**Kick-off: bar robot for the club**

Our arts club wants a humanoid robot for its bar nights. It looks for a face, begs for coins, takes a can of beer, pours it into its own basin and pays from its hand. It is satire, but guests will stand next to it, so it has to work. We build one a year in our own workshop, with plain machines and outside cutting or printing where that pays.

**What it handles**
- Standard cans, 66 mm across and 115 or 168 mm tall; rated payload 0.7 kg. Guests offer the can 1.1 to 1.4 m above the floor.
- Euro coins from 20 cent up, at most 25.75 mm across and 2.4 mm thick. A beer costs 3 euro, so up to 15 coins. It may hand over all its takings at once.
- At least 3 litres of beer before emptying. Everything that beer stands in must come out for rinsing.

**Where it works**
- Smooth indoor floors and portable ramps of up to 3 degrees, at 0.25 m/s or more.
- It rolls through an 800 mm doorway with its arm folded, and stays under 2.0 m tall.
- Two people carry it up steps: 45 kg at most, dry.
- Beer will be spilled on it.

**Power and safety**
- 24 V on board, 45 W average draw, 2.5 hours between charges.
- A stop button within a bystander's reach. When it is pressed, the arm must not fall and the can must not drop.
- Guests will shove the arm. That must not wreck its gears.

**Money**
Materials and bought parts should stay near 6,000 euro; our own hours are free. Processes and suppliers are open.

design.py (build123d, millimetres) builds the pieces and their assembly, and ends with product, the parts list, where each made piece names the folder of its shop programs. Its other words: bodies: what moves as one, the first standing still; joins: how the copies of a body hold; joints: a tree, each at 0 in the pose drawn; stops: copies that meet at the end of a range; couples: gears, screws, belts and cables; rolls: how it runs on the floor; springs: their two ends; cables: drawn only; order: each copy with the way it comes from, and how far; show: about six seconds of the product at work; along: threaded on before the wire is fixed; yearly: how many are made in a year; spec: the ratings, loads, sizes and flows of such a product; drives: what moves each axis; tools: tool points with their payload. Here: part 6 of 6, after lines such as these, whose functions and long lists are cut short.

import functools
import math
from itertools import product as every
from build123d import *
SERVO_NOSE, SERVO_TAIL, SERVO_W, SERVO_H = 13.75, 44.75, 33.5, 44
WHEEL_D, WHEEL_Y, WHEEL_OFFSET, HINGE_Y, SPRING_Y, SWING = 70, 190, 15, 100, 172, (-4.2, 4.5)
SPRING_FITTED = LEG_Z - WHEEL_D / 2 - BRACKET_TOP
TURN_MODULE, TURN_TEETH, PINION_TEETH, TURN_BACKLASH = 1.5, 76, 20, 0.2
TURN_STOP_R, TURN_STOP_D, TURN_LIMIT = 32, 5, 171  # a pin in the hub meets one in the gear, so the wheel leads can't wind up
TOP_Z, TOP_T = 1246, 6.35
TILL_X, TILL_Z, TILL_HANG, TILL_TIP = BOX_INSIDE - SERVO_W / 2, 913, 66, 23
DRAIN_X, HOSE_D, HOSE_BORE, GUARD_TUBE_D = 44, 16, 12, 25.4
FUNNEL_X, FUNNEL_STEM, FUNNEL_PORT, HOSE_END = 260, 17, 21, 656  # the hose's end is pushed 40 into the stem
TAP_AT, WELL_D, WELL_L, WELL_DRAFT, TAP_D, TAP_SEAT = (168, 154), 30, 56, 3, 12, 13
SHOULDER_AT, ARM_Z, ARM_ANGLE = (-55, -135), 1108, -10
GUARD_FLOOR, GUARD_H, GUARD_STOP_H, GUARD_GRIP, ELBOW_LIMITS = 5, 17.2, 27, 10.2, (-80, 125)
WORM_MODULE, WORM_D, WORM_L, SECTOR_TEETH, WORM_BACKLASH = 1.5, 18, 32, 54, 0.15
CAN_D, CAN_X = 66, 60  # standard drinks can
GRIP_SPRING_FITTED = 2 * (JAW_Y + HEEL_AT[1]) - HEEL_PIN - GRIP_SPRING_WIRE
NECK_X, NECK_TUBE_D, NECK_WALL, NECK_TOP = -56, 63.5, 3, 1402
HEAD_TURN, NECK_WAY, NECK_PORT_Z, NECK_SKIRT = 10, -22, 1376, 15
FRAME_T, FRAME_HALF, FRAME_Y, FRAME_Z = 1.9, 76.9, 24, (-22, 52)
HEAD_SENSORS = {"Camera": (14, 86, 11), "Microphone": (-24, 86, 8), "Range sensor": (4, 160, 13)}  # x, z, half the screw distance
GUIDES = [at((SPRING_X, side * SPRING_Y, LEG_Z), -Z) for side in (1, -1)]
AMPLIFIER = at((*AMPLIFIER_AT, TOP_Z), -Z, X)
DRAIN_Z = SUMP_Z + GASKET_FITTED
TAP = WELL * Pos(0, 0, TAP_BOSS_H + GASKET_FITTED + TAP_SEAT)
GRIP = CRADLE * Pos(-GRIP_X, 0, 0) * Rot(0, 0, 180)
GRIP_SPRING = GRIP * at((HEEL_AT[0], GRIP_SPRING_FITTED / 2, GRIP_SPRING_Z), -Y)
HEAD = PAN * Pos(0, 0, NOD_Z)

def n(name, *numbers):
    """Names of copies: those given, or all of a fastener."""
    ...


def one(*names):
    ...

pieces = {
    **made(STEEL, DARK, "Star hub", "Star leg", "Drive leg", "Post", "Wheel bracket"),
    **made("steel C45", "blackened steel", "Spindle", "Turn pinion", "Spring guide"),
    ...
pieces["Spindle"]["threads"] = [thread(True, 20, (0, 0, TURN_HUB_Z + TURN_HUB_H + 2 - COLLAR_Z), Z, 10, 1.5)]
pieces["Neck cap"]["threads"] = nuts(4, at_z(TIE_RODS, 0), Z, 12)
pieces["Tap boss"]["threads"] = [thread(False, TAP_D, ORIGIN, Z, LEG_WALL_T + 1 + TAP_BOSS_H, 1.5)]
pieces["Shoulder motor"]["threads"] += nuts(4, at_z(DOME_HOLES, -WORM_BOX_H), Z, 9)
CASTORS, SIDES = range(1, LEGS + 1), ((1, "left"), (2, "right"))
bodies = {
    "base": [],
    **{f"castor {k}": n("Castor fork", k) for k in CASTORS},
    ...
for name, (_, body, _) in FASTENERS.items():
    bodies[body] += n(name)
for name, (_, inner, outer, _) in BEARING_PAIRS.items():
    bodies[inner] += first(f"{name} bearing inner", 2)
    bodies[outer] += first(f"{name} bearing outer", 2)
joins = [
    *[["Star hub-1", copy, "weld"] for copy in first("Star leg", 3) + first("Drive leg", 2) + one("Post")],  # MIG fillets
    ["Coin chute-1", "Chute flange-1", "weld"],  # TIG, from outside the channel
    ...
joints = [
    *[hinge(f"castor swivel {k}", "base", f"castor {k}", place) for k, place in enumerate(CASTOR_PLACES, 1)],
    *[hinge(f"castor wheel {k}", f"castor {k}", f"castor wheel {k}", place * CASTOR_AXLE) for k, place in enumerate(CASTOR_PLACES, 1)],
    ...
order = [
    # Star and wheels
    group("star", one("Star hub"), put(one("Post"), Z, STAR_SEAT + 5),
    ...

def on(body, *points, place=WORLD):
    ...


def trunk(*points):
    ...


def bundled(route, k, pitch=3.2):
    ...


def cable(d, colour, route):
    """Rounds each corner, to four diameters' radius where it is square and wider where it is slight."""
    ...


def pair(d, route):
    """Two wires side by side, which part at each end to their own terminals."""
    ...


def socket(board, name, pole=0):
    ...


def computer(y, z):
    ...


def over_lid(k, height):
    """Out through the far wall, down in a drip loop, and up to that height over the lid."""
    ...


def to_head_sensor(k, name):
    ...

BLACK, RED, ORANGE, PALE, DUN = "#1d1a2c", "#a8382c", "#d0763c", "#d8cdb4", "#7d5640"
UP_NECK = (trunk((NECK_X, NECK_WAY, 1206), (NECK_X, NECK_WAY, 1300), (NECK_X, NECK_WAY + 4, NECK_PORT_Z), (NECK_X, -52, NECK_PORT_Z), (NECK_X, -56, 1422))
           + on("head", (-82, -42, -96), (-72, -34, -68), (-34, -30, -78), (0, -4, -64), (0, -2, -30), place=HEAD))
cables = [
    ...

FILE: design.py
    cable(3, BLACK, socket(1, "servo 2") + over_lid(4, 52) + trunk((NECK_X, 70, 1200), (NECK_X, 66, 1224), (NECK_X, SERVO_TAIL, 1224))),
    *[cable(2.5, colour, to_head_sensor(k, name)) for k, (name, colour) in enumerate(zip(HEAD_SENSORS, (PALE, DUN, PALE)))],
    cable(3, BLACK, trunk((NECK_X, 6, TOP_Z - SERVO_H), (NECK_X, 6, 1182), (NECK_X, NECK_WAY, 1182)) + bundled(UP_NECK, 3, 2.9)
          + on("head", (6, 0, 6), (FRAME_HALF - FRAME_T - SERVO_H, 0, 6), place=HEAD)),
    cable(2.5, BLACK, computer(-60, 18) + on("trunk", (-36, 0, 58), (-18, 0, 58), place=AMPLIFIER)),
    *pair(1.2, on("trunk", (-18, -6, 40), (-34, -6, 40), (-46, -31, 40), place=AMPLIFIER) + bundled(UP_NECK, 4, 2.9) + on("head", (0, -8, 18), (0, -43, 18), place=HEAD)),
]

product = {
    "name": "Bar robot with a can gripper on a wheeled chair base",
    "yearly": 1,
    "pieces": pieces,
    "bodies": bodies,
    "joins": joins,
    "joints": joints,
    "stops": [
        *[{"joint": f"{side} swing", "at": angle, "between": n("Wheel bracket", k) + n(stop, k)} for k, side in SIDES for angle, stop in zip(SWING, ("Guide washer", "Spring guide"))],
        *[{"joint": "body turn", "at": side * TURN_LIMIT, "between": one("Hub stop pin", "Gear stop pin")} for side in (-1, 1)],
        *[{"joint": "elbow", "at": ARM_ANGLE + limit, "between": one("Elbow hub", "Belt guard")} for limit in ELBOW_LIMITS],
    ],
    "springs": [
        *[{"copy": f"Wheel spring-{k}", "from": ["base", list(guide.position)], "to": [f"{side} swing", list((guide * Pos(0, 0, SPRING_FITTED)).position)]}
          for (k, side), guide in zip(SIDES, GUIDES)],
        {"copy": "Grip spring-1", "from": ["driven jaw", list(GRIP_SPRING.position)], "to": ["idle jaw", list((GRIP_SPRING * Pos(0, 0, GRIP_SPRING_FITTED)).position)]},
    ],
    "couples": [
        {"follows": "turn pinion", "drive": "body turn", "ratio": TURN_TEETH / PINION_TEETH, "between": one("Turn pinion", "Turn gear")},
        {"follows": "elbow pulley", "drive": "elbow", "between": one("Elbow pulley", "Elbow hub"), "belt": "Elbow belt-1"},  # 3 to 1 by its teeth
        {"follows": "worm", "drive": "lift", "ratio": SECTOR_TEETH, "between": one("Worm", "Worm sector")},
        {"follows": "idle jaw", "drive": "grip", "ratio": -1, "between": n("Jaw gear", 2, 1)},
    ],
    # The peaks are what the current limits give: each bridge's resistor, and each servo's setting
    "drives": [
        *[{"joint": f"{side} wheel", "by": n("Wheel motor", k) + n("Wheel motor shaft", k), "rated": 2, "peak": 3, "speed": 490} for k, side in ((1, "left"), (2, "right"))],
        {"joint": "body turn", "by": one("Turn motor", "Turn motor shaft"), "rated": 7, "peak": 14, "speed": 40},
        {"joint": "shoulder", "by": one("Shoulder motor", "Shoulder motor shaft"), "rated": 6, "peak": 10, "speed": 30},
        {"joint": "elbow", "by": one("Elbow motor", "Elbow motor shaft"), "rated": 4, "peak": 7, "speed": 40},
        {"joint": "lift", "by": one("Lift motor", "Lift motor shaft"), "rated": 12, "peak": 20, "speed": 20},  # the worm locks itself
        {"joint": "pour", "by": one("Pour servo", "Pour servo horn"), "rated": 2, "peak": 6, "speed": 20},
        {"joint": "grip", "by": one("Grip servo", "Grip servo horn"), "rated": 2, "peak": 3, "speed": 20},
        {"joint": "head pan", "by": one("Pan servo", "Pan servo horn"), "rated": 2, "peak": 4, "speed": 60},
        {"joint": "chin nod", "by": one("Nod servo", "Nod servo horn"), "rated": 2, "peak": 4, "speed": 45},
        {"joint": "till", "by": one("Till servo", "Till servo horn"), "rated": 1, "peak": 1.5, "speed": 90},
    ],
    "tools": [{"on": "Driven jaw-1", "at": list((GRIP * Pos(CAN_X, 0, 0)).position), "payload_kg": 0.7}],
    "rolls": {"along": [1, 0, 0], "wheels": [["left wheel", "Drive wheel-1"], ["right wheel", "Drive wheel-2"],
                                             *[[f"castor wheel {k}", f"Castor wheel-{k}"] for k in CASTORS]]},
    "cables": cables,
    "order": order,
    "show": [
        {"move": {"roll": 250, "body turn": -40, "head pan": 80}, "seconds": 1},
        {"move": {"chin nod": 32, "head pan": 95}, "seconds": 0.5},
        {"move": {"chin nod": 0, "head pan": -10, "shoulder": -80, "lift": 50, "till": TILL_HANG + TILL_TIP}, "seconds": 1},
        {"move": {"body turn": 0, "elbow": -80}, "seconds": 1},
        {"move": {"shoulder": -50, "elbow": -85, "lift": 0, "grip": 16, "head pan": 60, "till": 0}, "seconds": 1},
        {"move": {"grip": 0}, "seconds": 0.4},
        {"move": {"lift": 24}, "seconds": 0.5},
        {"move": {"shoulder": -56, "elbow": -47, "head pan": 80, "chin nod": 20}, "seconds": 1},
        {"move": {"pour": 135}, "seconds": 1.1},
        {"move": {"pour": 0, "chin nod": 0}, "seconds": 0.7},
        {"move": {"shoulder": -50, "elbow": -85, "head pan": 60}, "seconds": 0.8},
        {"move": {"lift": 0, "grip": 16}, "seconds": 0.5},
    ],
    "spec": {"grams": 38000, "size": [None, None, 1730], "volts": 24, "watts": 45, "run_hours": 2.5,
             "flows": [{"of": "beer", "bar": 0.05, "in": [DRAIN_X, 0, DRAIN_Z], "out": [FUNNEL_X, 0, HOSE_END + 3], "bore": 8},
                       {"of": "beer", "bar": 0.05, "in": list((TAP * Pos(0, 0, -TAP_SEAT - 8)).position), "out": list((TAP * Pos(0, 0, 20)).position),
                        "open": {"drain tap": 90}, "shut": {"drain tap": 0}, "bore": 5}]},
}
